**Background**

People who write by hand in small flats and country houses want a desk that closes over unfinished work. They ask our cabinet shop for a slant-front writing desk: a sloped case on legs whose lid opens to form the writing surface. It is to be painted, in the Swedish manner of the late eighteenth century. We would build 40 a year to order. It is a premium product, so workmanship counts for more than cost.

**Goals**

- Writing surface 740 to 780 mm above the floor, to suit a dining chair.
- When open, a flat surface at least 600 mm wide and 420 mm deep.
- At least six closed compartments for small things, each holding 20 N. Two must take DL envelopes (220 x 110 mm) flat.
- An open place for an inkstand 150 mm wide and 100 mm high.
- One wide drawer for A3 sheets (420 x 297 mm) laid flat, holding 60 N.
- The lid and the wide drawer lock, each with at least 4 mm of engagement.

**Constraints**

- Closed, at most 900 mm wide, 1,150 mm high and 460 mm deep, with its keys in.
- Mass 24 kg or less, for carrying upstairs.
- The open lid lies within 1 degree of level and within 1 mm of flush with the surface behind it.
- The lid's edge carries 200 N with the base held down.
- Standing free and empty, the desk does not tip under 100 N at the middle of that edge.
- The lid, empty drawers and anything else moved by hand need 20 N or less.
- Heated rooms, where timber's moisture content swings by about 4 points over the year.
- The shop has saws, planers, presses, a CNC router and a spray room. Its suppliers cover timber and boards, veneer, glass, upholstery, ironmongery, castings, sheet metal, turning, springs and plating.

The designer's answer:

## What the loads and the seasons ask

The hardest load is 200 N on the edge of the open lid, 288 mm in front of the hinges. The same edge decides whether the desk tips. The seasons matter as much: pine moves about 0.2% across the grain per point of moisture, so 4 points move a 350 mm panel by nearly 3 mm.

| Question | Chosen | Alternative, and why it loses |
|---|---|---|
| What holds the lid up? | Two sliding bars (lopers) under it | Brass stays. Fixed 150 mm out on the lid and 100 mm higher on the sloping side, they lie at about 23°. Each pulls 200 x 288 / 58 / 2 ≈ 500 N on small screws in pine |
| How does the case meet the legs? | A separate case on a legged stand | Posts running to the top. They are 46 mm thick where a 30 mm panel will do, so the desk grows 32 mm wider or loses that inside |
| What do the drawers run on? | Waxed wood | Metal slides. At 12.7 mm a side they cut a 121 mm cell to 96 mm |
| Which locks? | Made here, 56 mm from key to edge | Stock drawer locks, commonly 20 to 40 mm. The keyhole plate would sit above the middle of the 121 mm drawer front, out of line with the pulls |

## Lopers that carry the lid

Each loper is a beech bar 12 x 60 mm, standing on edge in a slot through the top of the front post. It draws out 225 mm, until a dowel in its tail meets the back of the post. That leaves 122 mm inside.

With 200 N on a corner of the lid, one bar takes about 260 N. Bending at the post is 260 x 225 / 7,200 mm³ ≈ 8 MPa, which is low for beech, as it breaks at about 100 MPa. The tail presses up under the case with 260 x 225 / 122 ≈ 480 N. The case is therefore glued and dowelled down at the front and hooked down at the rear.

Pushed home, the tail stops in a notch in the rear post. Its sides are chamfered 2 mm to find that notch.

## A case that may swell

The grain runs round the case, upright in the sides and lengthwise in shelf and top, so all four swell together from front to back. Stopped sliding dovetails, 12 mm long with one flank sloped at 14°, hold the sides to the shelf and top.

The case is fixed to the stand at the front only. At the rear, three beech buttons hook into the rear apron with 3 mm left for swelling.

The aprons are 228 mm high. In solid pine they would move 1.8 mm against the posts, so they are plywood.

## Eight drawers and a niche behind the slope

The case slopes at 50°. The gallery starts 190 mm behind the front, just clear of the shut lid, and is 162 mm deep. Two 247 mm bays flank a niche 176 mm wide. Each bay holds a wide drawer, two narrow ones and another wide one. The shelves and uprights sit in stopped housings, which hide their joints from the front.

The drawers have 0.75 mm of play a side and 2 mm above their walls. The 121 mm apron drawer front swells by about 1 mm, within that room. The two bottom drawers run on a 3 mm floor. Its front edge and their rear edges are bevelled at 20°, so that they ride back up from the writing shelf.

The apron drawer uses the stand's full depth, because A3 needs 297 mm inside.

## Locks, and a key that serves as a handle

The key's bit lifts a sprung lever and then drives the bolt 8 mm. The lever's tooth drops behind a pin on the bolt and holds it within 0.6 mm of full throw. Turned partway, the key cannot fall out, so it draws the lid open and no separate handle is needed.

## Materials and processes at 40 a year

At this volume the router's programs replace tooling, and only small brass parts with relief justify a wax die.

| Pieces | Material | Process, and what it asks of the shape |
|---|---|---|
| Legs, rails, frieze | Pine | Sawn and routed; the rails' square mortises get drilled corners |
| Sides, top, shelf, lid | Pine, edge-glued except for the top | Routed on both faces, and tilted for the dovetails; housings open at the rear |
| Gallery boards, drawer walls, partitions | Pine | Sawn and routed; joints run out at an edge or allow for the cutter's radius |
| Aprons, back, divider, drawer bottoms | Plywood | Sawn from stock thicknesses; aprons tenoned from both faces |
| Lopers, runners, buttons, feet | Beech, for wear | Planed strips, routed and drilled |
| Lock plates, caps, levers, strike, wall strap | Brass sheet | Laser-cut; the lock plate is folded once |
| Bolts | Stainless steel | Laser-cut, 5 mm thick |
| Lock pillars, key pins | Free-cutting brass | Turned in one set-up |
| Keys, escutcheons, pull backplates | Cast brass | Investment cast; the form must leave a two-part wax die |
| Rings; lever springs | Brass wire; spring steel | Bent; wound |

The legs, aprons, rails, lopers, case sides, top and apron drawer front are painted near black. The lid, writing shelf, gallery and back are blue or grey-blue. Drawer boxes are oiled. Joints stay bare, and so do sliding faces other than the lopers'.

Hinges, screws, screw eyes, nails, dowels, pegs, the bolts' pins, washers and spacers are bought. The hinges are 40 x 100 mm back-flaps, ordered with holes for five 3.5 x 20 mm screws a leaf.

## Order of assembly

1. Glue and peg a side apron between the legs of each end, and add the feet.
2. Join the ends with the rear apron and both front rails. Add the runners and frieze.
3. Lay in the lopers and glue their stop dowels.
4. Build the case apart: shelf, niche and top first. Slide the sides on from the front and the gallery boards in from the rear, then screw on the back.
5. Dowel and glue the case to the stand, and screw on the buttons and the wall strap.
6. Hang the lid with its lock. Fit the drawers and keys.

## Check against the brief

The lighter boards, longer bolt throw, closer-fitting lopers, stronger hinge fixing, drawer stop and lid damper asked for below are not in the model that follows yet. All hold up its release, the stop and damper for safety's sake.

| Target | Verdict |
|---|---|
| Writing height 740 to 780 mm | Met: 760 mm |
| Flat open surface 600 x 420 mm | Met: 602 x 459 mm. Two hinge knuckles, each 40 mm wide, stand 2.5 mm proud of the surface. They sit 321 mm from the middle, which leaves 2 x (321 - 20) = 602 mm between them; at 257 mm they would leave only 474 mm |
| Six compartments, two for DL | Met: eight drawers; the top two are 233 x 142 mm inside |
| 20 N in each compartment | Met: two narrow drawers put 40 N on a shelf; 40 x 247 / 8 / 972 mm³ = 1.3 MPa at its groove, where clear pine bears some 80 MPa |
| Inkstand 150 x 100 mm | Met: 176 mm wide, at least 131 mm high |
| A3 flat, 60 N | Met: 652 x 304 mm inside, 300 mm past the pull screws; the 6 mm bottom sags about 0.3 mm |
| Bolts engage 4 mm | Not shown for the whole year: 8 - 0.6 - 2 mm gap = 5.4 mm. Over 4 points of drying the lid shrinks 1.3 mm more than the case along the slope, which leaves 4.1 mm, with only 0.1 mm to spare for making tolerances. The throw must grow, with the key's bit, the bolt and the lever to match |
| 900 x 460 x 1,150 mm closed | Met: 774 x 416 x 1,002 mm |
| 24 kg | **Missed**: about 28 kg estimated |
| Lid level and flush | Flush at the hinge. Level only as drawn: 1 mm of play over the lopers lets the lid dip 0.5°, but 4 points of drying take about 0.7 mm off their height and bring the dip to about 1°. They need less play, yet enough to slide when damp; then to be tested in dry months |
| 200 N on the lid's edge | To be tested. The lopers have ample strength; look for dents at the front of the post slots and cracks over the lid lock |
| No tipping at 100 N | To be tested: 28 kg acting 180 mm behind the feet's front edge gives 275 x 180 / 298 ≈ 165 N; at 24 kg, with 39 N off the rear boards, (275 x 180 - 39 x 350) / 298 ≈ 120 N |
| 20 N to move | Lid about 15 N at its edge (half of 2.5 kg, plus the lock); lopers, drawers and keys to be tested |
| Premium cost | Not costed |

The excess mass comes from thick boards: 30 mm sides that take 12.5 mm housings, a 36 mm top and a 25 mm lid that takes a lock. Weight also resists tipping, but over 4 kg must come off: thinner sides with shallower joints, a top thinned from above so that the lid's strike keeps its seat, a thinner back, and lighter plywood for back, aprons and drawer bottoms. These thicknesses and their joints have still to be worked out together, and a new sum of the pieces' weights must take in the drawer stop and lid damper.

Other weak spots:

- **Lopers forgotten.** The brief's 200 N on the lid's edge then levers on the hinges: 200 x 288 / 23 / 10 ≈ 250 N a screw, against an estimated 450 N. Three screws a leaf would take 420 N each, so the leaves are long enough for five, yet only 40 mm wide to keep the writing surface clear. With the load at a corner, the nearer hinge may take almost all of it, up to 500 N a screw, so a stronger fixing must be found. The hinges are still to be tested with the lopers in.
- **Loaded apron drawer drawn out 220 mm.** The tipping load falls to an estimated 125 N. In the lighter desk it may be only 80 N, so a brass strap hangs below the rear apron, to be bent back and screwed to the wall. 200 N on the lid's edge would then pull it with about (200 - 80) x 298 / 360 ≈ 100 N. Until it is fixed to the wall, the risk remains; who fixes it, and with which wall screws, must be settled before release.
- **No outward stops.** Any drawer can be pulled right out. The apron drawer could land on someone's feet with 60 N in it, so it needs a stop at 220 mm. The stop, and guides that keep the drawer straight against it, have still to be worked out.
- **No stay on the lid.** It is lowered by hand, and it shuts only when the small drawers are in. Let go, it can crush fingers on the lopers: a one-way damper must slow its fall, with its size and a place clear of the drawers still to be worked out.
- **Knee room.** There is 508 mm under the front rail, too little for thighs on an ordinary chair. The sitter's knees stay under the lid, in front of the apron. Whether its 288 mm give them enough room must be tried on a mock-up; if not, the apron drawer must become shallower.

design.py (build123d, millimetres) builds the pieces and their assembly, and ends with product, the parts list, where each made piece names the folder of its shop programs. Part 1 of 2:

FILE: design.py
from collections import namedtuple
from math import asin, atan2, cos, degrees, hypot, radians, sin, tan

from build123d import *


# Joinery. The grain runs round the case. Wide pine panels are edge-glued boards, each drawn as one piece
FIT, PLAY = 0.2, 0.5  # play across a glued joint; room for what slides, or is set between two faces
CORNER, FINE_CORNER = 3.5, 2  # routed inside corners
RELIEF_D, RELIEF_IN = 4, 1  # the drilled corners of a square mortise
QUIRK_DEPTH, QUIRK_INSET = 1.5, 4  # the vee line beside a moulded edge
TENON_T, TENON_L, MORTISE_DEPTH = 8, 24, 25
DOWEL_D, DOWEL_L, DOWEL_HOLE, PEG_D, PEG_L = 8, 30, 16, 6, 20
Screw = namedtuple("Screw", "d length head hole pilot depth")  # a wood screw, its clearance hole and its pilot hole
BRASS_SCREW, CASE_SCREW = Screw(3, 16, 6, 4, 1.8, 17), Screw(3.5, 35, 7, 4, 2.1, 18)
HINGE_SCREW = CASE_SCREW._replace(length=20, depth=21)
SMALL_SCREW = Screw(1.6, 10, 3.2, 1.9, 1, 10)  # DIN 96, with a round head
Metric = namedtuple("Metric", "d core hole head high")  # an ISO 7045 pan-head screw, its tap drill and its clearance hole
M3, M4 = Metric(3, 2.5, 3.4, 5.6, 2.4), Metric(4, 3.3, 4.5, 8, 3.1)
Washer = namedtuple("Washer", "bore d thick")
PULL_WASHER, SPRING_SEAT = Washer(4.3, 12, 1), Washer(6.4, 12, 1.6)  # ISO 7093 M4 and ISO 7089 M6
SPRING_SPACER = Washer(6.2, 10, 5)  # a stock spacer for M6
BOTH = (-1, 1)

# Stand
WIDTH, DEPTH, HEIGHT, WRITING_Z = 770, 370, 1002, 760
SHELF_T, LID_T = 24, 25
STAND_H = WRITING_Z - SHELF_T
POST, APRON_Z, RAIL_T = 46, 508, 22
LEG_X, SPAN, SIDE_SPAN = (WIDTH - POST) / 2, WIDTH - 2 * POST, DEPTH - 2 * POST
COLLAR_H, COLLAR_OUT, TAPER_END = 10, 2, 22
TAPER_TOP, TAPER_Z = POST - 2 * COLLAR_OUT, APRON_Z - COLLAR_H
FOOT, FOOT_H = 26, 33
SPIGOT, SPIGOT_L = 14, 28  # the leg's end in the foot's socket
BRAD_D, BRAD_L, BRAD_PILOT = 1.4, 15, 1
FOOT_BRADS = [(x, z) for x in (-4, 4) for z in (9, 27)]
APRON_H = STAND_H - APRON_Z
APRON_TENONS, APRON_TENON_W = (50, 168), 66  # two at each end, glued and pegged
RAIL_TENONS = [(15, 10), (34, 8)]  # twin tenons' middle and thickness; a rail goes in one way round
RAIL_TENON_H, RAIL_PEG_L = 14, 40  # glued to the post's long grain, with one peg from behind through both
OPENING_Z, OPENING_H = APRON_Z + RAIL_T, 123
UPPER_RAIL_Z = OPENING_Z + OPENING_H
RAIL_Z = (APRON_Z + RAIL_T / 2, UPPER_RAIL_Z + RAIL_T / 2)
FRIEZE_DOWELS, RUNNER_DOWELS = (-290, 290), (-100, 100)
POST_DOWEL = 11  # so far in from the front and the outer face, a dowel ties each front post to the case's side
LOPER_T, LOPER_H, LOPER_L, LOPER_R, LOPER_OUT, LOPER_EYE_Z = 12, 60, DEPTH - RAIL_T - PLAY, 3, 225, 16
LOPER_X, LOPER_Z = WIDTH / 2 - RAIL_T - 2 * PLAY - LOPER_T / 2, UPPER_RAIL_Z + RAIL_T
LOPER_STOP = (LOPER_OUT + POST + DOWEL_D / 2, LOPER_H / 2)
TAIL_NOTCH = LOPER_L - DEPTH + POST  # the rear post takes and stops the loper's tail
TAIL_LEAD = 2  # a chamfer on each side leads the tail into that notch
FRIEZE_H = STAND_H - LOPER_Z  # the board between the lopers
TRACK_W, GUIDE_H = LOPER_T + 4 * PLAY, 12
RUNNER_W = POST - RAIL_T + TRACK_W
BUTTON_X, BUTTON_L, BUTTON_W, BUTTON_T, BUTTON_TONGUE = (-280, 0, 280), 50, 24, 18, 10
SWELL = 3  # the case is fixed at the front and slides on buttons at the rear
BUTTON_Y = DEPTH - RAIL_T - BUTTON_L / 2 + BUTTON_TONGUE - SWELL
STRAP_W, STRAP_L, STRAP_HANG, STRAP_HOLE = 20, 120, 80, 5.5  # ties the rear apron to the wall
STRAP_SCREWS = (12, 28)  # their heights on the apron

# Case and lid
SIDE_T, TOP_T, SIDE_ROUND, SLOPE = 30, 36, 8, 50
INSIDE, CASE_H, TOP_Z = WIDTH - 2 * SIDE_T, HEIGHT - STAND_H, HEIGHT - TOP_T
TONGUE_T, TONGUE_L, SHOULDER = 12, 12, 16  # stopped housings
DOVETAIL = 14  # the slope of the bare-faced sliding dovetails by which shelf and top hold the sides
UNDERCUT = (TONGUE_L + PLAY) * tan(radians(DOVETAIL))
BACK_T, BACK_LAP = 18, 22
BACK_Y = DEPTH - BACK_T
BACK_SCREW_X, SIDE_SCREW_Z = (-300, 0, 300), (55, 200)  # into shelf and top, and into the sides
BACK_SCREWS = ([(x, z) for x in BACK_SCREW_X for z in (SHELF_T / 2, TOP_Z - STAND_H + BACK_LAP / 2)]
               + [(s * (INSIDE + BACK_LAP) / 2, z) for s in BOTH for z in SIDE_SCREW_Z])
LID_W, LID_L, LID_ROUND, LID_GAP = INSIDE - 2, 278, 3, 2
LIP_SIDE, LIP_END, LIP_DROP, LIP_TAPER = 18, 10, 6, 1.8  # the rebate deepens toward the free edge
LIP_RELIEF = 1  # the shut lid lands on the top, by its lock, and stands so far off the sides at the hinges
SLOPE_OFF = LIP_DROP - LIP_RELIEF  # the slope's distance from the hinge line
THUMB_R, THUMB_STEP = 6, 2
SWING = round(180 - SLOPE + LIP_TAPER + degrees(LIP_RELIEF / (LID_L + LIP_END)), 2)
KNEE_Z = WRITING_Z + SLOPE_OFF / cos(radians(SLOPE)) + PLAY * tan(radians(SLOPE))
RIDGE_Y = (HEIGHT - KNEE_Z) / tan(radians(SLOPE))
BROW_Y = (LID_L + LID_GAP) * cos(radians(SLOPE)) - SLOPE_OFF * sin(radians(SLOPE)) - PLAY
BROW_Z = KNEE_Z + BROW_Y * tan(radians(SLOPE))
HINGE_X, HINGE_W, LEAF_L, LEAF_T, HINGE_PIN = 321, 40, 50, 2.5, 2.5  # 40 x 100 back-flaps, 602 apart for the writing surface
LEAF_SCREWS = [(-13, 14), (13, 14), (0, 28), (-13, 42), (13, 42)]

# Gallery
GALLERY_Y, NICHE_W, UPRIGHT_T, BOARD_T, DIVIDER_T = 190, 176, 20, 10, 4
HOUSING = 4
GALLERY_D, GALLERY_H = BACK_Y - GALLERY_Y, TOP_Z - WRITING_Z
UPRIGHT_X, BAY_W = (NICHE_W + UPRIGHT_T) / 2, (INSIDE - NICHE_W) / 2 - UPRIGHT_T
BAY_X, CELL_W = (INSIDE - BAY_W) / 2, (BAY_W - DIVIDER_T) / 2
LOW_Z = 3  # the bottom drawers run on a thin floor, just higher than the hinges' knuckles
RAMP, RAMP_LAND = 20, 0.8  # its front edge and these drawers' rear edges are bevelled, so that they ride back up
RAMP_L = (LOW_Z - RAMP_LAND) / tan(radians(RAMP))
FLOOR_SECTION = [(-RAMP_L, 0), (GALLERY_D, 0), (GALLERY_D, LOW_Z), (0, LOW_Z), (-RAMP_L, RAMP_LAND)]
MIDDLE_Z, UPPER_Z = 78, 142
LOW_H, MIDDLE_H = MIDDLE_Z - LOW_Z - BOARD_T, UPPER_Z - MIDDLE_Z - BOARD_T
BOARD_Z = (MIDDLE_Z - BOARD_T / 2, UPPER_Z - BOARD_T / 2)
VALANCE_H, VALANCE_T, VALANCE_BACK = 75, 8, 4
SCALLOP = [(0, 16.5), (22, 21.5), (64, 13), (NICHE_W / 2 - 2, 0)]
TOP_SECTION = [(BROW_Y + (BROW_Z - TOP_Z) * tan(radians(SLOPE)) - GALLERY_Y, 0), (DEPTH - GALLERY_Y, 0),
               (DEPTH - GALLERY_Y, TOP_T), (RIDGE_Y - GALLERY_Y, TOP_T), (BROW_Y - GALLERY_Y, BROW_Z - TOP_Z)]
DOVETAILS = [(0, SHELF_T - TONGUE_T / 2, 1), (GALLERY_Y, CASE_H - TOP_T + TONGUE_T / 2, -1)]  # front, height, sloped flank

# Drawers: outside sizes; thickness of front and back, side and bottom; the lap over the sides' ends; the groove's depth
Drawer = namedtuple("Drawer", "width height length front side bottom lap groove")
SIDE_ROOM, HEAD_ROOM = 1.5, 2
TOP_DRAWER = Drawer(BAY_W - SIDE_ROOM, GALLERY_H - UPPER_Z - HEAD_ROOM, GALLERY_D, 10, 6, 4, 4, 3)
LOW_DRAWER = TOP_DRAWER._replace(height=LOW_H - HEAD_ROOM)
NARROW_DRAWER = TOP_DRAWER._replace(width=CELL_W - SIDE_ROOM, height=MIDDLE_H - HEAD_ROOM)
APRON_DRAWER = Drawer(SPAN - SIDE_ROOM, OPENING_H - HEAD_ROOM, DEPTH - RAIL_T, 22, 12, 6, 6, 6)  # its box
KINDS = {"Top": TOP_DRAWER, "Letter": LOW_DRAWER, "Pen": LOW_DRAWER, "Narrow": NARROW_DRAWER, "Apron": APRON_DRAWER}
LOW_BACK_SECTION = [(0, LOW_DRAWER.lap), (LOW_DRAWER.lap * tan(radians(RAMP)), 0), (LOW_DRAWER.height, 0),
                    (LOW_DRAWER.height, LOW_DRAWER.front), (0, LOW_DRAWER.front)]
GROOVE_Z = 5
CORNER_PEGS, CORNER_PEG_L = (30, 65, 100), 30
PEG_INSET = (APRON_DRAWER.front + APRON_DRAWER.lap) / 2
FLOOR_Z = GROOVE_Z + LOW_DRAWER.bottom
PARTITION_T, PARTITION_IN, PARTITION_H, LEDGE_H, LEDGE_L = 4, 2, 55, 49, 65
LETTER_X, INK_X = 49, -71  # partitions of the left and the right bottom drawer
INK_L = (GALLERY_D - PARTITION_T) / 2 - LOW_DRAWER.front
SCOOP_W, SCOOP_DEPTH, SCOOP_STEP = 56, 18, 4
BEAD_R, FRONT_ROUND = 2, 1.5  # round the apron drawer's front, and round the small ones

# Locks: x across, y the way the bolt shoots, z from the plate toward the key, which is the origin.
# Plate and backset are larger than a stock bureau lock's, so the locks are made
PLATE_W, PLATE_L, PLATE_T, BACKSET, SELVEDGE, PLATE_BEND = 84, 94, 1.5, 56, 13, 1.2
SELVEDGE_SEAT = SELVEDGE + 2 * FIT
PLATE_SCREWS = [(x, y) for x in (-35, 35) for y in (-22, 40)]
POCKET_W, POCKET_TAIL, POCKET_DEPTH, HEAD_HOLE, KEYWAY = 52, 36, 13.5, (7, 16), (8, 17)  # in the wood
LEVER_T, BOLT_T, BOLT_W, THROW, OVERRUN, LIFT = 4, 5, 10, 8, 0.6, 7
LEVER_Z = PLATE_T + FIT
BOLT_Z = LEVER_Z + LEVER_T + FIT
CAP_Z = BOLT_Z + BOLT_T + FIT
GATE_W, GATE_DEPTH = BOLT_W + 2 * FIT, SELVEDGE - BOLT_Z + PLAY  # the selvedge's notch for the bolt
BIT_R, BIT_T, BIT_ROOM, EAR, LEVER_TIP = 12, 3, 13, 7, 28
TOOTH_Y, TOOTH_H, TOOTH_W = 20.8, 2.4, 4.2  # the lever's tooth holds the shot bolt within 0.6 of its full throw
FLANK_X = BIT_T / 2 + PLAY
SHOOT, DRAW = 15, 30  # the talon's faces, too flat to wedge; each touches the bit's circle at its end of the throw
TALON = ([(x, BIT_R / cos(radians(SHOOT)) - x * tan(radians(SHOOT)) - THROW) for x in (-BOLT_W / 2, BIT_ROOM)]
         + [(x, x * tan(radians(DRAW)) - BIT_R / cos(radians(DRAW))) for x in (BIT_ROOM, FLANK_X)])
PIN_D, PIN_L, STUMP, STUMP_HOLE = 3, 8, (6.5, 17), 2.98  # an ISO 2338 pin, pressed into the bolt
PILLAR_D, PILLAR_FOOT, PILLAR_TAP, PILLAR_BORE, SOLDER_GAP = 6, 4, 6, 7.5, 0.05
KEY_PIN_L, KEY_PIN_FOOT, LEVER_HOLE, CAP_HOLE = 5, 5, 6.3, 6.5
WIRE_D, COIL_R, COILS, COIL_PITCH, SPRING_LEGS = 0.7, 3.7, 1.75, 1, (34, 24)
PIVOT, ARBOR = (16, -19), (16, 46)
PILLARS = [PIVOT, ARBOR, (-14, ARBOR[1] - COIL_R - (WIRE_D + PILLAR_D) / 2)]
SPRING_Z = PLATE_T + SPRING_SEAT.thick + WIRE_D / 2  # a washer below and a spacer above keep the spring level with the lever
STEM_D, KNOP_R, KNOP_Z, KEY_TURN = 6, 4.2, 37, 15  # turned so far, the key can't fall out
BOW_Z, BOW_R, BOW_T, PEARL_R, PEARLS = 51, 11, 4, 2.7, 11
KEY_STOP = degrees(asin(FLANK_X / BIT_R) - asin(BIT_T / 2 / BIT_R))  # so far past the keyhole's line, the bit meets the shot bolt
KEY_BACK = 270 - degrees(atan2(*TALON[0][::-1]) + asin(BIT_T / 2 / hypot(*TALON[0])))  # and so far the other way, the drawn one
STRIKE_W, STRIKE_H, STRIKE_SCREWS = 36, 16, [(-12, 9), (12, 9)]
KEEP_W, KEEP_H, KEEP_DEPTH, KEEP_Y = 13.5, 7.2, 9, 6.5  # the bolt's mortise
LID_LOCK = Pos(0, BACKSET - LID_L, 0) * Rot(0, 0, 180)
DRAWER_LOCK = Pos(0, APRON_DRAWER.height - BACKSET, APRON_DRAWER.front)
STRIKE_SEAT = Pos(0, *TOP_SECTION[-1]) * Rot(SLOPE - 90, 0, 0) * Rot(0, 180, 0)

# Pulls
ROSE_R, ROSE_T, PULL_X = 17.5, 2, 205
BOSS_R, BOSS_EDGE, BOSS_H = 9.5, 3, 4.5
PULL_BEADS, ESCUTCHEON_BEADS = [(11.5, 1)], [(10.3, 0.9), (16, 1.3)]  # how far out each bead lies, and its radius
URN_H, URN_RIM, URN_BOWL = 5, 1, (6, 5.5)  # an urn in relief on each pull's boss
URN_STEM = [(2.5, -7), (1, -5), (1, 0), (4.5, URN_RIM), (1, 4), (1, 7)]  # half of its foot, cover and finial
STUD_D, STUD_L, STUD_TAP, STUD_HOLE = 8, 12, 10.5, 9  # tapped M4
BAIL_R, BAIL_D, BAIL_Z, LUG_R, LUG_T, LUG_HOLE = 16, 3.5, 4.5, 3.5, 6, 4.4  # a wide lug keeps the ring's open ends
RING_R, RING_D, LOPER_RING_R, LOPER_RING_D = 6.5, 1.5, 8.5, 2
EYE_D, EYE_Z = 6, 3.5
EYE_SHANK, EYE_L, LONG_EYE_L, EYE_PILOT = 2.5, 8, 16, 1.5
KEYHOLE_D, KEYHOLE_UP, ESCUTCHEON_SCREWS = 7.2, 4.5, (-13, 13)

# Material and finish of the made pieces. Each has one colour all over, and "walnut" is a tinted oil
BLACK, BLUE, GREY_BLUE, STAIN = "#2b2d35 paint", "#86a3be paint", "#748a94 paint", "walnut"
MADE = [
    ("pine", BLACK, ["Left front leg", "Right front leg", "Rear leg", "Lower rail", "Upper rail", "Frieze",
                     "Left side", "Right side", "Top", "Apron drawer front"]),
    ("pine", GREY_BLUE, ["Writing shelf", "Lid", "Gallery floor"]),
    ("pine", BLUE, ["Left upright", "Right upright", "Gallery shelf", "Valance", "Top drawer front",
                    "Letter drawer front", "Pen drawer front", "Narrow drawer front"]),
    ("pine", STAIN, [f"{kind} drawer {part}" for kind in KINDS for part in ("back", "side")]
     + ["Letter partition", "Ledge", "Scooped partition", "Ink partition"]),
    ("plywood", BLACK, ["Side apron", "Rear apron"]),
    ("plywood", STAIN, ["Wide drawer bottom", "Narrow drawer bottom", "Apron drawer bottom"]),
    ("plywood", GREY_BLUE, ["Back", "Divider"]),
    ("beech", "beech", ["Runner", "Button"]),
    ("beech", BLACK, ["Loper"]),
    ("beech", STAIN, ["Foot"]),
    ("brass C260", "brass", ["Lock plate", "Lock cap", "Lever", "Strike", "Ring", "Loper ring", "Pull ring",
                             "Wall strap"]),
    ("brass C360", "brass", ["Pillar", "Key pin"]),
    ("brass CC754S", "brass", ["Key", "Escutcheon", "Backplate"]),
    ("stainless steel 304", "stainless steel", ["Bolt"]),
    ("spring steel", "steel", ["Lever spring"]),  # patented spring wire, stress-relieved after winding
]

FLIP = Rot(0, 180, 0)
ON_FLOOR, FROM_EDGE = (Align.CENTER, Align.CENTER, Align.MIN), (Align.CENTER, Align.MIN)
HANGING = (Align.CENTER, Align.CENTER, Align.MAX)
UNDERSIDE = Plane(x_dir=(-1, 0, 0), z_dir=(0, 0, -1), origin=(0, 0, 0))


# Features that many pieces share

def board(length, width, thick, tenons=(), reach=0):
    """A board lying flat, centred in x, with a tenon at both ends for each (middle, width)."""
    with BuildSketch() as outline:
        Rectangle(length, width, align=FROM_EDGE)
        for middle, wide in tenons:
            with Locations((0, middle)):
                Rectangle(length + 2 * reach, wide)
        if tenons:
            fillet([v for v in outline.vertices() if abs(v.X) < length / 2 + 1 and 1 < v.Y < width - 1], CORNER)
    extrude(outline.sketch, amount=thick)


def bevelled(corners, length, mode=Mode.ADD):
    """A strip of that section in y and z, centred in x."""
    with BuildSketch(Plane.YZ) as outline:
        Polygon(*corners, align=None)
    extrude(outline.sketch, amount=length / 2, both=True, mode=mode)


def stopped(width):
    """A tongue that stops short of a board's front edge."""
    return [((width + SHOULDER) / 2, width - SHOULDER)]


def recess(face, spots, length, width, depth, radius=0):
    with BuildSketch(face) as outline:
        with Locations(*spots):
            RectangleRounded(length, width, radius) if radius else Rectangle(length, width)
    extrude(outline.sketch, amount=-depth, mode=Mode.SUBTRACT)


def holes(face, spots, diameter, depth):
    with Locations(face), Locations(*spots):
        Cylinder(diameter / 2, depth, align=HANGING, mode=Mode.SUBTRACT)


def square_mortises(face, spots, length, width, depth):
    """For tenons of that section, which bear on all four walls."""
    recess(face, spots, length + FIT, width + FIT, depth)
    corners = [(i * (length / 2 - RELIEF_IN), k * (width / 2 - RELIEF_IN)) for i in BOTH for k in BOTH]
    holes(face, [(x + u, y + v) for x, y in spots for u, v in corners], RELIEF_D, depth)


def pilots(face, spots, screw):
    holes(face, spots, screw.pilot, screw.depth)


def countersinks(face, spots, screw):
    with Locations(face), Locations(*spots):
        CounterSinkHole(screw.hole / 2, screw.head / 2, counter_sink_angle=90)


def quirk(face, start, end):
    with BuildSketch(face) as outline:
        SlotArc(Edge.make_line(start, end), 2 * QUIRK_DEPTH)
    extrude(outline.sketch, amount=0.1 - QUIRK_DEPTH, taper=45, mode=Mode.SUBTRACT)


def keyhole(diameter):
    with BuildSketch() as outline:
        Circle(diameter / 2)
        Rectangle(BIT_T + 2 * PLAY, BIT_R + PLAY, align=(Align.CENTER, Align.MAX))
    extrude(outline.sketch, amount=BOSS_H, mode=Mode.SUBTRACT)


def lock_seat(face, thick):
    """Recesses for a lock's plate, selvedge, works and screw heads, the keyhole and the pilot holes."""
    recess(face, [(0, BACKSET)], PLATE_W + PLAY, 2 * (PLATE_L + PLAY), PLATE_T, FINE_CORNER)
    recess(face, [(0, BACKSET)], PLATE_W + PLAY, 2 * (PLATE_T + FINE_CORNER), SELVEDGE_SEAT, FINE_CORNER)
    recess(face, [(0, BACKSET)], POCKET_W, 2 * (BACKSET + POCKET_TAIL), POCKET_DEPTH, CORNER)
    recess(face, [(0, -KEYHOLE_UP)], *KEYWAY, thick, CORNER)
    holes(face, [(-x, y) for x, y in PILLARS], *HEAD_HOLE)
    pilots(face.offset(SMALL_SCREW.depth - thick), [(x, -KEYHOLE_UP) for x in ESCUTCHEON_SCREWS], SMALL_SCREW)
    pilots(face, PLATE_SCREWS, BRASS_SCREW)

# Stand

def leg(hand):
    """Post, collar, lined taper and foot spigot; the outer corner points to hand * x and -y."""
    lean = Vector(0, (TAPER_TOP - TAPER_END) / -2, TAPER_Z - FOOT_H)
    face = Plane((0, -TAPER_END / 2, FOOT_H), (1, 0, 0), Vector(1, 0, 0).cross(lean))
    with BuildPart() as part:
        with BuildSketch(Plane.XY.offset(TAPER_Z)):
            Rectangle(TAPER_TOP, TAPER_TOP)
        extrude(amount=-lean.Z, taper=lean.get_angle(Axis.Z.direction))
        for turn in (0, 90, 180, -90):
            for s in BOTH:
                quirk(Plane(Rot(0, 0, turn) * face.location), (s * (TAPER_END / 2 - QUIRK_INSET), -1),
                      (s * (TAPER_TOP / 2 - QUIRK_INSET), lean.length - QUIRK_INSET))
        with Locations((0, 0, FOOT_H)):
            Box(SPIGOT, SPIGOT, SPIGOT_L, align=HANGING)
        with Locations((hand * COLLAR_OUT, -COLLAR_OUT, TAPER_Z)):
            Box(POST, POST, COLLAR_H, align=ON_FLOOR)
        with Locations((0, 0, APRON_Z)):
            Box(POST, POST, APRON_H, align=ON_FLOOR)
    return part.part


def post_face(turn):
    """A face of the post: 0 the front, 90 the right, 180 the rear, -90 the left."""
    return Plane.XZ.rotated((0, 0, turn)).offset(POST / 2)


def brad_pilots(turn):
    holes(post_face(turn).offset((FOOT - POST) / 2), FOOT_BRADS, BRAD_PILOT, BRAD_L)


def apron_mortises(turn, side):
    """Two mortises toward one side of a post's face, and their peg holes from that side."""
    recess(post_face(turn), [(side * (POST - RAIL_T) / 2, APRON_Z + z) for z in APRON_TENONS],
           TENON_T + FIT, APRON_TENON_W + 4 * CORNER, MORTISE_DEPTH, CORNER)
    holes(post_face(turn + 90 * side), [(-side * (POST - TENON_L) / 2, APRON_Z + z) for z in APRON_TENONS], PEG_D, PEG_L)

def make_front_leg(hand):
    with BuildPart() as part:
        add(leg(hand))
        brad_pilots(0)
        apron_mortises(180, -hand)
        for y, thick in RAIL_TENONS:
            square_mortises(post_face(-90 * hand), [(hand * (POST / 2 - y), z) for z in RAIL_Z], thick, RAIL_TENON_H, MORTISE_DEPTH)
        holes(post_face(180), [(hand * (POST - TENON_L) / 2, z) for z in RAIL_Z], PEG_D, RAIL_PEG_L + PLAY)
        holes(Plane.XY.offset(STAND_H), [(hand * (POST / 2 - POST_DOWEL), POST_DOWEL - POST / 2)], DOWEL_D, DOWEL_HOLE)
        recess(post_face(0), [(hand * (LOPER_X - LEG_X), STAND_H)], LOPER_T + 2 * PLAY, 2 * FRIEZE_H, POST, CORNER)
    return part.part


def make_rear_leg():
    """Alike on both inner faces, so that it serves either corner."""
    with BuildPart() as part:
        add(leg(1))
        for turn, side in ((180, -1), (-90, 1)):
            brad_pilots(turn)
            apron_mortises(turn, side)
        recess(post_face(180), [(POST / 2, STAND_H)], 2 * TAIL_NOTCH, 2 * (FRIEZE_H + CORNER), TAIL_NOTCH, CORNER)
    return part.part


def make_foot():
    with BuildPart() as part:
        Box(FOOT, FOOT, FOOT_H, align=ON_FLOOR)
        square_mortises(Plane.XY.offset(FOOT_H), [(0, 0)], SPIGOT, SPIGOT, SPIGOT_L + PLAY)
        brad_pilots(0)
    return part.part


def peg_spots(length):
    return [(s * (length + TENON_L) / 2, y) for s in BOTH for y in APRON_TENONS]


def apron(length):
    """Plywood, as a board this wide would move against the posts."""
    board(length, APRON_H, RAIL_T, [(y, APRON_TENON_W) for y in APRON_TENONS], TENON_L)
    ends = [(s * (length + TENON_L) / 2, APRON_H / 2) for s in BOTH]
    for face in (Plane.XY.offset(RAIL_T), UNDERSIDE):
        recess(face, ends, TENON_L, APRON_H, (RAIL_T - TENON_T) / 2)
    holes(UNDERSIDE, peg_spots(length), PEG_D, RAIL_T)


def make_side_apron():
    with BuildPart() as part:
        apron(SIDE_SPAN)
        holes(Plane.XY.offset(RAIL_T), [(x, z - APRON_Z) for x in RUNNER_DOWELS for z in RAIL_Z], DOWEL_D, DOWEL_HOLE)
    return part.part


def make_rear_apron():
    with BuildPart() as part:
        apron(SPAN)
        spots = [(x, APRON_H - BUTTON_T + (TENON_T - PLAY) / 2) for x in BUTTON_X]
        recess(Plane.XY.offset(RAIL_T), spots, BUTTON_W + 4 * CORNER, TENON_T + PLAY, BUTTON_TONGUE, CORNER)
        pilots(UNDERSIDE, [(0, z) for z in STRAP_SCREWS], BRASS_SCREW)
    return part.part


def make_lower_rail():
    with BuildPart() as part:
        board(SPAN, POST, RAIL_T)
        for y, thick in RAIL_TENONS:
            with Locations((0, y, RAIL_T / 2)):
                Box(SPAN + 2 * TENON_L, thick, RAIL_TENON_H)
        holes(Plane.XZ, [(s * (SPAN + TENON_L) / 2, RAIL_T / 2) for s in BOTH], PEG_D, POST)
    return part.part


def make_upper_rail():
    """Takes the drawer's bolt and the frieze's dowels, either face up."""
    with BuildPart() as part:
        add(make_lower_rail())
        holes(Plane.XY.offset(RAIL_T), [(x, RAIL_T / 2) for x in FRIEZE_DOWELS], DOWEL_D, RAIL_T)
        for face in (Plane.XY.offset(RAIL_T), UNDERSIDE):
            recess(face, [(0, APRON_DRAWER.front - BOLT_Z - BOLT_T / 2)], KEEP_W, KEEP_H, KEEP_DEPTH, FINE_CORNER)
    return part.part


def make_frieze():
    with BuildPart() as part:
        Box(SPAN - PLAY, RAIL_T, FRIEZE_H, align=ON_FLOOR)
        holes(UNDERSIDE, [(x, 0) for x in FRIEZE_DOWELS], DOWEL_D, DOWEL_HOLE)
    return part.part


def make_runner():
    """A rebated strip. Two carry and guide the drawer; two, turned about, guide the lopers and act as kickers."""
    with BuildPart() as part:
        Box(SIDE_SPAN - PLAY, RUNNER_W, RAIL_T + GUIDE_H, align=ON_FLOOR)
        recess(Plane.XY.offset(RAIL_T + GUIDE_H), [(0, (RUNNER_W - TRACK_W) / 2)], SIDE_SPAN, TRACK_W, GUIDE_H)
        holes(Plane.XZ.offset(RUNNER_W / 2), [(x, RAIL_T / 2) for x in RUNNER_DOWELS], DOWEL_D, RUNNER_W)
    return part.part


def make_loper():
    with BuildPart() as part:
        with BuildSketch(Plane.XZ):
            RectangleRounded(LOPER_T, LOPER_H, LOPER_R, align=FROM_EDGE)
        extrude(amount=-LOPER_L)
        with BuildSketch() as outline:
            Rectangle(LOPER_T, LOPER_L, align=FROM_EDGE)
            chamfer(outline.vertices().group_by(Axis.Y)[-1], TAIL_LEAD)
        extrude(amount=LOPER_H, mode=Mode.INTERSECT)
        pilots(Plane.XZ, [(0, LOPER_EYE_Z)], BRASS_SCREW)
        holes(Plane.YZ.offset(LOPER_T / 2), [LOPER_STOP], DOWEL_D, LOPER_T)
    return part.part


def make_button():
    with BuildPart() as part:
        Box(BUTTON_L, BUTTON_W, BUTTON_T, align=ON_FLOOR)
        recess(Plane.XY.offset(BUTTON_T), [(BUTTON_L / 2, 0)], 2 * BUTTON_TONGUE, BUTTON_W, BUTTON_T - TENON_T)
        countersinks(UNDERSIDE, [(0, 0)], CASE_SCREW)
    return part.part


def make_wall_strap():
    """Hangs below the rear apron, to be bent back and screwed to the wall."""
    with BuildPart() as part:
        board(STRAP_W, STRAP_L, PLATE_T)
        countersinks(UNDERSIDE, [(0, STRAP_HANG + z) for z in STRAP_SCREWS], BRASS_SCREW)
        holes(UNDERSIDE, [(0, STRAP_W / 2)], STRAP_HOLE, PLATE_T)
    return part.part


# Case and lid

def make_case_side(hand):
    """Lies with x toward the back and y up; its inner face looks to -hand * z."""
    inner, rebate_y = Plane.XY.offset(SIDE_T), CASE_H - TOP_T + BACK_LAP
    with BuildPart() as part:
        with BuildSketch():
            Polygon((0, 0), (DEPTH, 0), (DEPTH, CASE_H), (RIDGE_Y, CASE_H), (0, KNEE_Z - STAND_H), align=None)
        extrude(amount=SIDE_T)
        fillet(part.edges().group_by(Axis.Y)[-1].sort_by(Axis.Z)[0], SIDE_ROUND)
        for front, y, flank in DOVETAILS:
            length = 2 * (DEPTH - front) - SHOULDER
            recess(inner, [(DEPTH, y - flank * UNDERCUT / 2)], length, TONGUE_T - UNDERCUT + FIT, TONGUE_L + PLAY, CORNER)
            with BuildSketch(Plane((DEPTH, y, SIDE_T - TONGUE_L - PLAY))):
                SlotOverall(length - 2 * PLAY, TONGUE_T + FIT)
            extrude(amount=TONGUE_L + PLAY, taper=DOVETAIL, mode=Mode.SUBTRACT)
        recess(inner, [(DEPTH, SHELF_T + z) for z in BOARD_Z], 2 * (DEPTH - GALLERY_Y) - SHOULDER,
               BOARD_T + FIT, HOUSING + PLAY, CORNER)
        recess(inner, [(DEPTH, 0)], 2 * BACK_T, 2 * (rebate_y + CORNER), BACK_LAP, CORNER)
        pilots(Plane.YZ.offset(BACK_Y), [(y, SIDE_T - BACK_LAP / 2) for y in SIDE_SCREW_Z], CASE_SCREW)
        holes(Plane.XZ, [(POST_DOWEL, POST_DOWEL)], DOWEL_D, DOWEL_HOLE)
    return mirror(part.part, Plane.XY) if hand > 0 else part.part


def dovetail_flanks(z, outward):
    """Slopes both tongues of a board down to their necks, on the face at z that looks outward * z."""
    with BuildSketch(Plane.XZ) as wedges:
        Polygon((INSIDE / 2, z), (INSIDE / 2, z - outward * UNDERCUT), (INSIDE / 2 + TONGUE_L + PLAY, z), align=None)
        mirror(about=Plane.YZ)
    extrude(wedges.sketch, amount=DEPTH, both=True, mode=Mode.SUBTRACT)


def hinge_seats(face):
    """The face's x axis is the hinge line."""
    recess(face, [(-HINGE_X, 0), (HINGE_X, 0)], HINGE_W + 2 * FIT, 2 * (LEAF_L + FIT), LEAF_T, FINE_CORNER)
    pilots(face, [(s * HINGE_X + x, y) for s in BOTH for x, y in LEAF_SCREWS], HINGE_SCREW)


def upright_housings(face, back):
    recess(face, [(-UPRIGHT_X, back), (UPRIGHT_X, back)], UPRIGHT_T + FIT, 2 * GALLERY_D - SHOULDER,
           HOUSING + PLAY, CORNER)


def make_writing_shelf():
    with BuildPart() as part:
        board(INSIDE, BACK_Y, SHELF_T, stopped(BACK_Y), TONGUE_L)
        recess(UNDERSIDE, [(s * (INSIDE + TONGUE_L) / 2, BACK_Y / 2) for s in BOTH], TONGUE_L, BACK_Y, SHELF_T - TONGUE_T)
        dovetail_flanks(SHELF_T, 1)
        upright_housings(Plane.XY.offset(SHELF_T), BACK_Y)
        hinge_seats(Plane((0, -PLAY, SHELF_T)))
        pilots(UNDERSIDE, [(x, BUTTON_Y) for x in BUTTON_X], CASE_SCREW)
        pilots(Plane.ZX.offset(BACK_Y), [(SHELF_T / 2, x) for x in BACK_SCREW_X], CASE_SCREW)
    return part.part


def make_top():
    """The origin lies on its underside, over the gallery's front."""
    with BuildPart() as part:
        bevelled(TOP_SECTION, INSIDE)
        board(INSIDE, GALLERY_D, TONGUE_T, stopped(GALLERY_D), TONGUE_L)
        dovetail_flanks(0, -1)
        recess(UNDERSIDE, [(0, GALLERY_D + BACK_T / 2)], WIDTH, BACK_T, BACK_LAP)
        upright_housings(UNDERSIDE, GALLERY_D)
        recess(Plane(STRIKE_SEAT), [(0, 0)], STRIKE_W + PLAY, 3 * STRIKE_H, PLATE_T)
        recess(Plane(STRIKE_SEAT), [(0, KEEP_Y)], KEEP_W, KEEP_H, KEEP_DEPTH, FINE_CORNER)
        pilots(Plane(STRIKE_SEAT), STRIKE_SCREWS, BRASS_SCREW)
        pilots(Plane.ZX.offset(GALLERY_D), [(BACK_LAP / 2, x) for x in BACK_SCREW_X], CASE_SCREW)
    return part.part


def make_back():
    with BuildPart() as part:
        board(INSIDE + 2 * (BACK_LAP - PLAY), CASE_H - TOP_T + BACK_LAP - 2 * PLAY, BACK_T)
        countersinks(UNDERSIDE, [(x, z - PLAY) for x, z in BACK_SCREWS], CASE_SCREW)
    return part.part


def make_lid():
    """Lies open, with the origin on the hinge line."""
    with BuildPart() as part:
        with Locations((0, -PLAY, THUMB_STEP - LID_T)):
            Box(LID_W + 2 * LIP_SIDE, LID_L + LIP_END - PLAY, LID_T, align=(Align.CENTER, Align.MAX, Align.MIN))
        fillet(part.edges().group_by(Axis.Z)[0].sort_by(Axis.Y)[:3], THUMB_R)
        extrude(part.faces().sort_by(Axis.Z)[0], amount=THUMB_STEP)
        split(bisect_by=Plane.XY.rotated((LIP_TAPER, 0, 0)).offset(-LIP_DROP), keep=Keep.BOTTOM)
        with Locations((0, -PLAY, 0)):
            Box(LID_W, LID_L - PLAY, LID_T, align=(Align.CENTER, Align.MAX, Align.MAX))
        fillet(part.edges().group_by(Axis.Z)[-1].sort_by(Axis.Y)[:3], LID_ROUND)
        hinge_seats(Plane.XY.rotated((0, 0, 180)))
        lock_seat(Plane(LID_LOCK), LID_T)
    return part.part


# Gallery

def make_upright(hand):
    """Lies with its drawer side up and y toward the back; hand * x points down in the desk."""
    with BuildPart() as part:
        board(GALLERY_H, GALLERY_D, UPRIGHT_T, stopped(GALLERY_D), HOUSING)
        recess(Plane.XY.offset(UPRIGHT_T), [(hand * (GALLERY_H / 2 - z), GALLERY_D) for z in BOARD_Z],
               BOARD_T + FIT, 2 * GALLERY_D - SHOULDER, HOUSING + PLAY, CORNER)
        recess(UNDERSIDE, [(hand * GALLERY_H / 2, VALANCE_BACK + VALANCE_T / 2)], 2 * VALANCE_H - SHOULDER,
               VALANCE_T + FIT, HOUSING + PLAY, CORNER)
        for z in (QUIRK_INSET, UPRIGHT_T - QUIRK_INSET):
            quirk(Plane.XZ, (-GALLERY_H, z), (GALLERY_H, z))
    return part.part


def make_gallery_shelf():
    with BuildPart() as part:
        board(BAY_W - PLAY, GALLERY_D, BOARD_T, stopped(GALLERY_D), HOUSING)
        recess(Plane.XY.offset(BOARD_T), [(0, GALLERY_D / 2)], DIVIDER_T + FIT, GALLERY_D, HOUSING)
    return part.part


def make_panel(length, width, thick):
    with BuildPart() as part:
        Box(length, width, thick, align=ON_FLOOR)
    return part.part


def make_gallery_floor():
    with BuildPart() as part:
        bevelled(FLOOR_SECTION, BAY_W - PLAY)
    return part.part


def make_divider():
    return make_panel(DIVIDER_T, GALLERY_D, MIDDLE_H + 2 * HOUSING - PLAY)


def make_valance():
    with BuildPart() as part:
        board(NICHE_W, VALANCE_H, VALANCE_T, stopped(VALANCE_H), HOUSING)
        with BuildSketch():
            with BuildLine():
                way = (1, 0)
                for start, end in zip(SCALLOP, SCALLOP[1:]):
                    way = TangentArc(start, end, tangent=way) % 1
                Line(SCALLOP[-1], (0, 0))
                mirror(about=Plane.YZ)
            make_face()
        extrude(amount=VALANCE_T, both=True, mode=Mode.SUBTRACT)
    return part.part


# Drawers: each wall lies with its inner face up

def drawer_wall(d, length, thick, partition):
    board(length, d.height, thick)
    recess(Plane.XY.offset(thick), [(0, GROOVE_Z + d.bottom / 2)], length, d.bottom + FIT, d.groove)
    if partition is not None:
        recess(Plane.XY.offset(thick), [(partition, d.height / 2)], PARTITION_T + FIT, d.height, PARTITION_IN)


def make_drawer_back(d, partition=None):
    with BuildPart() as part:
        drawer_wall(d, d.width, d.front, partition)
        recess(Plane.XY.offset(d.front), [(s * d.width / 2, d.height / 2) for s in BOTH], 2 * d.side, d.height, d.front - d.lap)
    return part.part


def make_low_drawer_back(partition=None):
    with BuildPart() as part:
        add(make_drawer_back(LOW_DRAWER, partition))
        bevelled(LOW_BACK_SECTION, LOW_DRAWER.width, Mode.INTERSECT)
    return part.part


def make_drawer_front(d, partition=None):
    with BuildPart() as part:
        add(make_drawer_back(d, partition))
        fillet(part.edges().group_by(Axis.Z)[0], FRONT_ROUND)
        holes(UNDERSIDE, [(0, d.height / 2)], EYE_PILOT, d.front)
    return part.part


def make_drawer_side(d, partition=None):
    with BuildPart() as part:
        drawer_wall(d, d.length - 2 * d.lap, d.side, partition)
    return part.part


def make_drawer_bottom(d):
    return make_panel(d.width - 2 * (d.side - d.groove) - PLAY, d.length - 2 * (d.front - d.groove) - PLAY, d.bottom)


def make_apron_drawer_back():
    d = APRON_DRAWER
    with BuildPart() as part:
        add(make_drawer_back(d))
        holes(Plane.YZ.offset(d.width / 2), [(y, PEG_INSET) for y in CORNER_PEGS], PEG_D, CORNER_PEG_L + PLAY)
        holes(Plane.ZY.offset(d.width / 2), [(PEG_INSET, y) for y in CORNER_PEGS], PEG_D, CORNER_PEG_L + PLAY)
    return part.part


def make_apron_drawer_side():
    d = APRON_DRAWER
    with BuildPart() as part:
        add(make_drawer_side(d))
        holes(UNDERSIDE, [(s * (d.length / 2 - PEG_INSET), y) for s in BOTH for y in CORNER_PEGS], PEG_D, d.side)
    return part.part


def border(d, inset=0):
    """Once round a drawer's front, so far in from its edges."""
    x, y = d.width / 2 - inset, d.height - inset
    return [(-x, inset), (x, inset), (x, y), (-x, y), (-x, inset)]


def make_apron_drawer_front():
    d = APRON_DRAWER
    pulls = [(-PULL_X, d.height / 2), (PULL_X, d.height / 2)]
    with BuildPart() as part:
        add(make_apron_drawer_back())
        fillet(part.edges().group_by(Axis.Z)[0], BEAD_R)
        line = border(d, QUIRK_INSET)
        for start, end in zip(line, line[1:]):
            quirk(UNDERSIDE, start, end)
        lock_seat(Plane(DRAWER_LOCK), d.front)
        holes(UNDERSIDE, pulls, STUD_HOLE, STUD_L + 1)
        holes(UNDERSIDE, pulls, M4.hole, d.front)
    return part.part

def make_letter_partition():
    return make_panel(PARTITION_T, GALLERY_D - 2 * (LOW_DRAWER.front - PARTITION_IN) - PLAY, PARTITION_H)


def make_ledge():
    return make_panel(PARTITION_T, LEDGE_L, LEDGE_H)


def make_ink_partition():
    return make_panel(PARTITION_T, INK_L + 2 * PARTITION_IN - PLAY, LEDGE_H)


def make_scooped_partition():
    length = LOW_DRAWER.width - 2 * (LOW_DRAWER.side - PARTITION_IN) - PLAY
    rim = PARTITION_H - SCOOP_STEP
    with BuildPart() as part:
        board(length, PARTITION_H, PARTITION_T)
        with BuildSketch():
            with BuildLine():
                scoop = ThreePointArc((-SCOOP_W / 2, rim), (0, PARTITION_H - SCOOP_DEPTH), (SCOOP_W / 2, rim))
                Line(scoop @ 1, scoop @ 0)
            make_face()
        extrude(amount=PARTITION_T, both=True, mode=Mode.SUBTRACT)
        face = Plane.XY.offset(PARTITION_T)
        recess(face, [(0, PARTITION_H)], SCOOP_W + 2 * SCOOP_STEP, 2 * SCOOP_STEP, PARTITION_T, FINE_CORNER)
        recess(face, [(INK_X, PARTITION_H / 2)], PARTITION_T + FIT, PARTITION_H, PARTITION_IN)
    return part.part

# Locks

def make_lock_plate():
    with BuildPart() as part:
        with BuildSketch(Plane.YZ) as section:
            Polygon((BACKSET - PLATE_L, 0), (BACKSET, 0), (BACKSET, SELVEDGE), (BACKSET - PLATE_T, SELVEDGE),
                    (BACKSET - PLATE_T, PLATE_T), (BACKSET - PLATE_L, PLATE_T), align=None)
            fillet(section.vertices().sort_by_distance((BACKSET, 0))[0], PLATE_BEND + PLATE_T)
            fillet(section.vertices().sort_by_distance((BACKSET - PLATE_T, PLATE_T))[0], PLATE_BEND)
        extrude(amount=PLATE_W / 2, both=True)
        fillet(part.edges().filter_by(Axis.Z).group_by(Axis.Y)[0], FINE_CORNER)
        recess(Plane.ZX.offset(BACKSET), [(SELVEDGE, 0)], 2 * GATE_DEPTH, GATE_W, PLATE_T)
        countersinks(UNDERSIDE, PLATE_SCREWS, BRASS_SCREW)
        holes(Plane.XY.offset(PLATE_T), PILLARS, PILLAR_FOOT, PLATE_T)
        holes(Plane.XY.offset(PLATE_T), [(0, 0)], KEY_PIN_FOOT, PLATE_T)
    return part.part


def shouldered_pin(diameter, foot, length):
    """Its foot is soldered into the lock plate, flush with the face."""
    Cylinder(foot / 2 - SOLDER_GAP, PLATE_T, align=ON_FLOOR)
    with Locations((0, 0, PLATE_T)):
        Cylinder(diameter / 2, length - PLATE_T, align=ON_FLOOR)


def make_key_pin():
    with BuildPart() as part:
        shouldered_pin(PIN_D, KEY_PIN_FOOT, KEY_PIN_L)
    return part.part


def make_pillar():
    with BuildPart() as part:
        shouldered_pin(PILLAR_D, PILLAR_FOOT, CAP_Z)
        holes(Plane.XY.offset(CAP_Z), [(0, 0)], M3.d, PILLAR_TAP)
        holes(Plane.XY.offset(CAP_Z), [(0, 0)], M3.core, PILLAR_BORE)
    return part.part


def make_lock_cap():
    with BuildPart() as part:
        with BuildSketch(Plane((0, (PIVOT[1] + ARBOR[1]) / 2, 0))):
            RectangleRounded(2 * (PIVOT[0] + PILLAR_D), ARBOR[1] - PIVOT[1] + 2 * PILLAR_D, CORNER)
        extrude(amount=PLATE_T)
        holes(Plane.XY.offset(PLATE_T), PILLARS, M3.hole, PLATE_T)
        keyhole(CAP_HOLE)
    return part.part


def make_bolt():
    """Drawn back. The key's bit works in the talon, the tail slides on the lever's pillar, and the shoulder covers the spring's leg."""
    half, outer, tail, shoulder = BOLT_W / 2, PIVOT[0] + EAR + PLAY, PIVOT[1] - THROW - EAR, LEVER_TIP + 2 * PLAY
    with BuildPart() as part:
        with BuildSketch():
            Polygon((-half, BACKSET), *TALON, (FLANK_X, tail), (outer, tail), (outer, shoulder), (half, shoulder),
                    (half, BACKSET), align=None)
            with Locations((PIVOT[0], PIVOT[1] - THROW / 2)):
                SlotOverall(PILLAR_D + THROW + 2 * OVERRUN, PILLAR_D + 2 * FIT, rotation=90, mode=Mode.SUBTRACT)
        extrude(amount=BOLT_T)
        holes(Plane.XY.offset(BOLT_T), [STUMP], STUMP_HOLE, BOLT_T)
    return part.part


def make_lever():
    """Its tooth bars the bolt's stump at either end of the throw, until the bit lifts it by its belly."""
    inner, nose = STUMP[0] + PIN_D / 2, ARBOR[0] - COIL_R - WIRE_D / 2
    lean = (PIVOT[0] - STUMP[0]) / (TOOTH_Y - PIVOT[1])  # the tooth's faces are square to the pivot, so the stump can't lift it
    tooth = [(x, TOOTH_Y + lean * (x - STUMP[0]) - s * TOOTH_W / 2) for s in BOTH for x in (inner - TOOTH_H, inner)[::s]]
    heel = [(PIVOT[0] + i * EAR, PIVOT[1] + k * EAR) for i, k in ((-1, -1), (1, -1), (1, 1))]
    belly = Vector(PIVOT) - Vector(PIVOT).rotate(Axis.Z, LIFT)
    with BuildPart() as part:
        with BuildSketch():
            Polygon((inner, LEVER_TIP), *tooth, (inner, 0), (PIVOT[0] - EAR, 0), *heel, (nose, TOOTH_Y), (nose, LEVER_TIP), align=None)
            with Locations(belly):
                Circle(BIT_R, mode=Mode.SUBTRACT)
        extrude(amount=LEVER_T)
        holes(Plane.XY.offset(LEVER_T), [PIVOT], LEVER_HOLE, LEVER_T)
    return part.part


def make_lever_spring():
    """A torsion spring round a pillar: the short leg presses on the lever, the long one on another pillar."""
    with BuildPart() as part:
        with BuildLine() as path:
            coil = add(Helix(COIL_PITCH, COILS * COIL_PITCH, COIL_R, lefthand=True, mode=Mode.PRIVATE).rotate(Axis.Z, 180)).edge()
            Line(coil @ 0, coil @ 0 - (0, SPRING_LEGS[1], 0))
            Line(coil @ 1, coil @ 1 - (SPRING_LEGS[0], 0, 0))
        with BuildSketch(Plane((-COIL_R, -SPRING_LEGS[1], 0), z_dir=(0, 1, 0))):
            Circle(WIRE_D / 2)
        sweep(path=path.wire())
    return part.part


def make_key():
    """A pipe key, with the end of its stem at the origin and its bit toward -y."""
    with BuildPart() as part:
        with BuildSketch():
            Circle(BIT_R)
            Rectangle(BIT_T, BIT_ROOM, align=(Align.CENTER, Align.MAX), mode=Mode.INTERSECT)
        extrude(amount=CAP_Z - LEVER_Z - 2 * FIT)
        Cylinder(STEM_D / 2, KNOP_Z, align=ON_FLOOR)
        with Locations((0, 0, KNOP_Z)):
            Sphere(KNOP_R)
        with Locations(Plane.YZ.shift_origin((0, 0, BOW_Z))):
            Torus(BOW_R, BOW_T / 2, rotation=(0, 0, -90))
            with PolarLocations(BOW_R, PEARLS, -60, 300, endpoint=True):
                Sphere(PEARL_R, rotation=(90, 0, 0))
        holes(UNDERSIDE, [(0, 0)], PIN_D + FIT, PIN_L)
    return part.part


def make_strike():
    with BuildPart() as part:
        Box(STRIKE_W, STRIKE_H, PLATE_T, align=(Align.CENTER, Align.MIN, Align.MAX))
        recess(Plane.XY, [(0, KEEP_Y)], KEEP_W - 1, KEEP_H, PLATE_T)
        countersinks(Plane.XY, STRIKE_SCREWS, BRASS_SCREW)
    return part.part


# Pulls and escutcheons

def rose(beads):
    """A round plate with a domed boss and beads round it."""
    with BuildSketch(Plane.XZ) as section:
        with BuildLine():
            Polyline((0, BOSS_H), (0, 0), (ROSE_R, 0), (ROSE_R, ROSE_T), (BOSS_R, ROSE_T), (BOSS_R - PLAY, BOSS_EDGE))
            TangentArc((0, BOSS_H), (BOSS_R - PLAY, BOSS_EDGE), tangent=(1, 0))
        make_face()
        for bead_at, bead_r in beads:
            with Locations((bead_at, ROSE_T)):
                Circle(bead_r)
    revolve(section.sketch, Axis.Z)


def make_escutcheon():
    with BuildPart() as plate:
        rose(ESCUTCHEON_BEADS)
    with BuildPart() as part:
        with Locations((0, -KEYHOLE_UP)):
            add(plate.part)
        keyhole(KEYHOLE_D)
        holes(UNDERSIDE, [(x, -KEYHOLE_UP) for x in ESCUTCHEON_SCREWS], SMALL_SCREW.hole, BOSS_H)
    return part.part


def make_backplate():
    with BuildPart() as part:
        rose(PULL_BEADS)
        with BuildSketch():
            with Locations((0, URN_RIM)):
                Ellipse(*URN_BOWL)
                Rectangle(2 * BOSS_R, BOSS_R, align=FROM_EDGE, mode=Mode.SUBTRACT)
            Polygon(*URN_STEM, *[(-x, y) for x, y in URN_STEM[::-1]], align=None)
        extrude(amount=URN_H)
        with BuildSketch(Plane.YZ):
            with Locations((BAIL_R, BAIL_Z)):
                Circle(LUG_R)
                Rectangle(2 * LUG_R, BAIL_Z, align=(Align.CENTER, Align.MAX))
                Circle(LUG_HOLE / 2, mode=Mode.SUBTRACT)
        extrude(amount=LUG_T / 2, both=True)
        Cylinder(STUD_D / 2, STUD_L, align=HANGING)
        fillet(part.edges(Select.LAST).filter_by(GeomType.CIRCLE).sort_by(Axis.Z)[-1], PLAY)
        holes(UNDERSIDE.offset(STUD_L), [(0, 0)], M4.d, STUD_TAP)
        holes(UNDERSIDE.offset(STUD_L), [(0, 0)], M4.core, STUD_L)
    return part.part


def make_ring(radius, wire):
    """Bent from half-hard wire; its ends lie unjoined inside the eye, at the origin."""
    with BuildPart() as part:
        with BuildLine():
            path = CenterArc((0, -radius), radius, 91, 358)
        with BuildSketch(Plane(path @ 0, z_dir=path % 0)):
            Circle(wire / 2)
        sweep()
    return part.part


# Bought parts

def make_hinge_leaf(with_pin):
    """One flap of a brass back-flap hinge; the pin lies on the x axis, level with the face."""
    pitch = HINGE_W / 5
    with BuildPart() as part:
        Box(HINGE_W, LEAF_L, LEAF_T, align=(Align.CENTER, Align.MIN, Align.MAX))
        fillet(part.edges().filter_by(Axis.Z).group_by(Axis.Y)[-1], FINE_CORNER)
        Cylinder(LEAF_T, HINGE_W, rotation=(0, 90, 0))
        with GridLocations(2 * pitch, 0, 2 if with_pin else 3, 1):
            Box(pitch + FIT / 2, 2 * (LEAF_T + FIT), 2 * LEAF_T + 1, mode=Mode.SUBTRACT)
        if with_pin:
            Cylinder(HINGE_PIN / 2, HINGE_W, rotation=(0, 90, 0))
        else:
            Cylinder(HINGE_PIN / 2 + 0.04, HINGE_W, rotation=(0, 90, 0), mode=Mode.SUBTRACT)
        countersinks(Plane.XY, LEAF_SCREWS, HINGE_SCREW)
    return part.part


def turned(*points):
    with BuildPart() as part:
        with BuildSketch(Plane.XZ):
            Polygon(*points, align=None)
        revolve(axis=Axis.Z)
    return part.part


def make_wood_screw(d, length):
    with BuildPart() as part:
        add(turned((0, 0), (0, -length), (0.1, -length), (d / 2, 1.2 * d - length), (d / 2, -d / 2), (d, 0)))
        recess(Plane.XY, [(0, 0)], 2 * d, d / 4, d / 4)
    return part.part


def make_pan_screw(m, length):
    return turned((0, -length), (m.d / 2, -length), (m.d / 2, 0), (m.head / 2, 0), (m.head / 2, 0.45 * m.high),
                  (0.3 * m.head, m.high), (0, m.high))


def make_washer(w):
    return turned((w.bore / 2, 0), (w.d / 2, 0), (w.d / 2, w.thick), (w.bore / 2, w.thick))


def make_pin(d, length):
    return turned((0, 0), (0.4 * d, 0), (d / 2, d / 10), (d / 2, length - d / 10), (0.4 * d, length), (0, length))


def make_round_head_screw(s):
    with BuildPart() as part:
        add(turned((0, -s.length), (s.d / 2, s.d - s.length), (s.d / 2, 0), (s.head / 2, 0), (s.head / 3, s.d / 2), (0, 0.7 * s.d)))
        recess(Plane.XY.offset(s.d), [(0, 0)], 2 * s.head, s.d / 4, 0.7 * s.d)
    return part.part


def make_brad():
    return turned((0, -BRAD_L), (BRAD_D / 2, BRAD_D - BRAD_L), (BRAD_D / 2, 0), (1.4, 0), (1, 0.6), (0, 0.9))


def make_screw_eye(length):
    with BuildPart() as part:
        add(turned((0, -length), (EYE_SHANK / 2, 2 - length), (EYE_SHANK / 2, 0), (3.5, 0), (3.5, 0.6), (2, 1.4), (0, 1.4)))
        with Locations((0, 0, EYE_Z)):
            Sphere(EYE_D / 2, rotation=(0, 0, 90))
            Cylinder(RING_D, EYE_D, rotation=(0, 90, 0), mode=Mode.SUBTRACT)
    return part.part


# Places

def wall(turn, distance):
    """Stands a flat board up at a distance from the middle, its upper face inward: 0 at the back, 180 at the front."""
    return Rot(0, 0, turn) * Pos(0, distance, 0) * Rot(90, 0, 0)


def drawn_out(x, z, out):
    return Pos(x, GALLERY_Y + GALLERY_D / 2 - out, WRITING_Z + z)


# The gallery's drawers: kind, middle, height over the writing shelf, and how far each is drawn out.
CELL_X = (CELL_W + DIVIDER_T) / 2
GALLERY = [("Top", -BAY_X, UPPER_Z, 36), ("Top", BAY_X, UPPER_Z, 33), ("Letter", -BAY_X, LOW_Z, 150), ("Pen", BAY_X, LOW_Z, 156),
           ("Narrow", -BAY_X - CELL_X, MIDDLE_Z, 95), ("Narrow", CELL_X - BAY_X, MIDDLE_Z, 98),
           ("Narrow", BAY_X - CELL_X, MIDDLE_Z, 96), ("Narrow", BAY_X + CELL_X, MIDDLE_Z, 114)]
DRAWERS = [(kind, drawn_out(x, z, out)) for kind, x, z, out in GALLERY] + [("Apron", Pos(0, APRON_DRAWER.length / 2, OPENING_Z))]


def walls(kind, piece, *turns):
    """That wall in every drawer of a kind."""
    d = KINDS[kind]
    return [at * wall(turn, (d.width if turn % 180 else d.length) / 2) * piece for k, at in DRAWERS if k == kind for turn in turns]


def copies(piece, *numbers):
    return [f"{piece}-{n}" for n in numbers]


def batch(piece, count, n=1):
    """The n-th set of count copies."""
    return copies(piece, *range(count * (n - 1) + 1, count * n + 1))
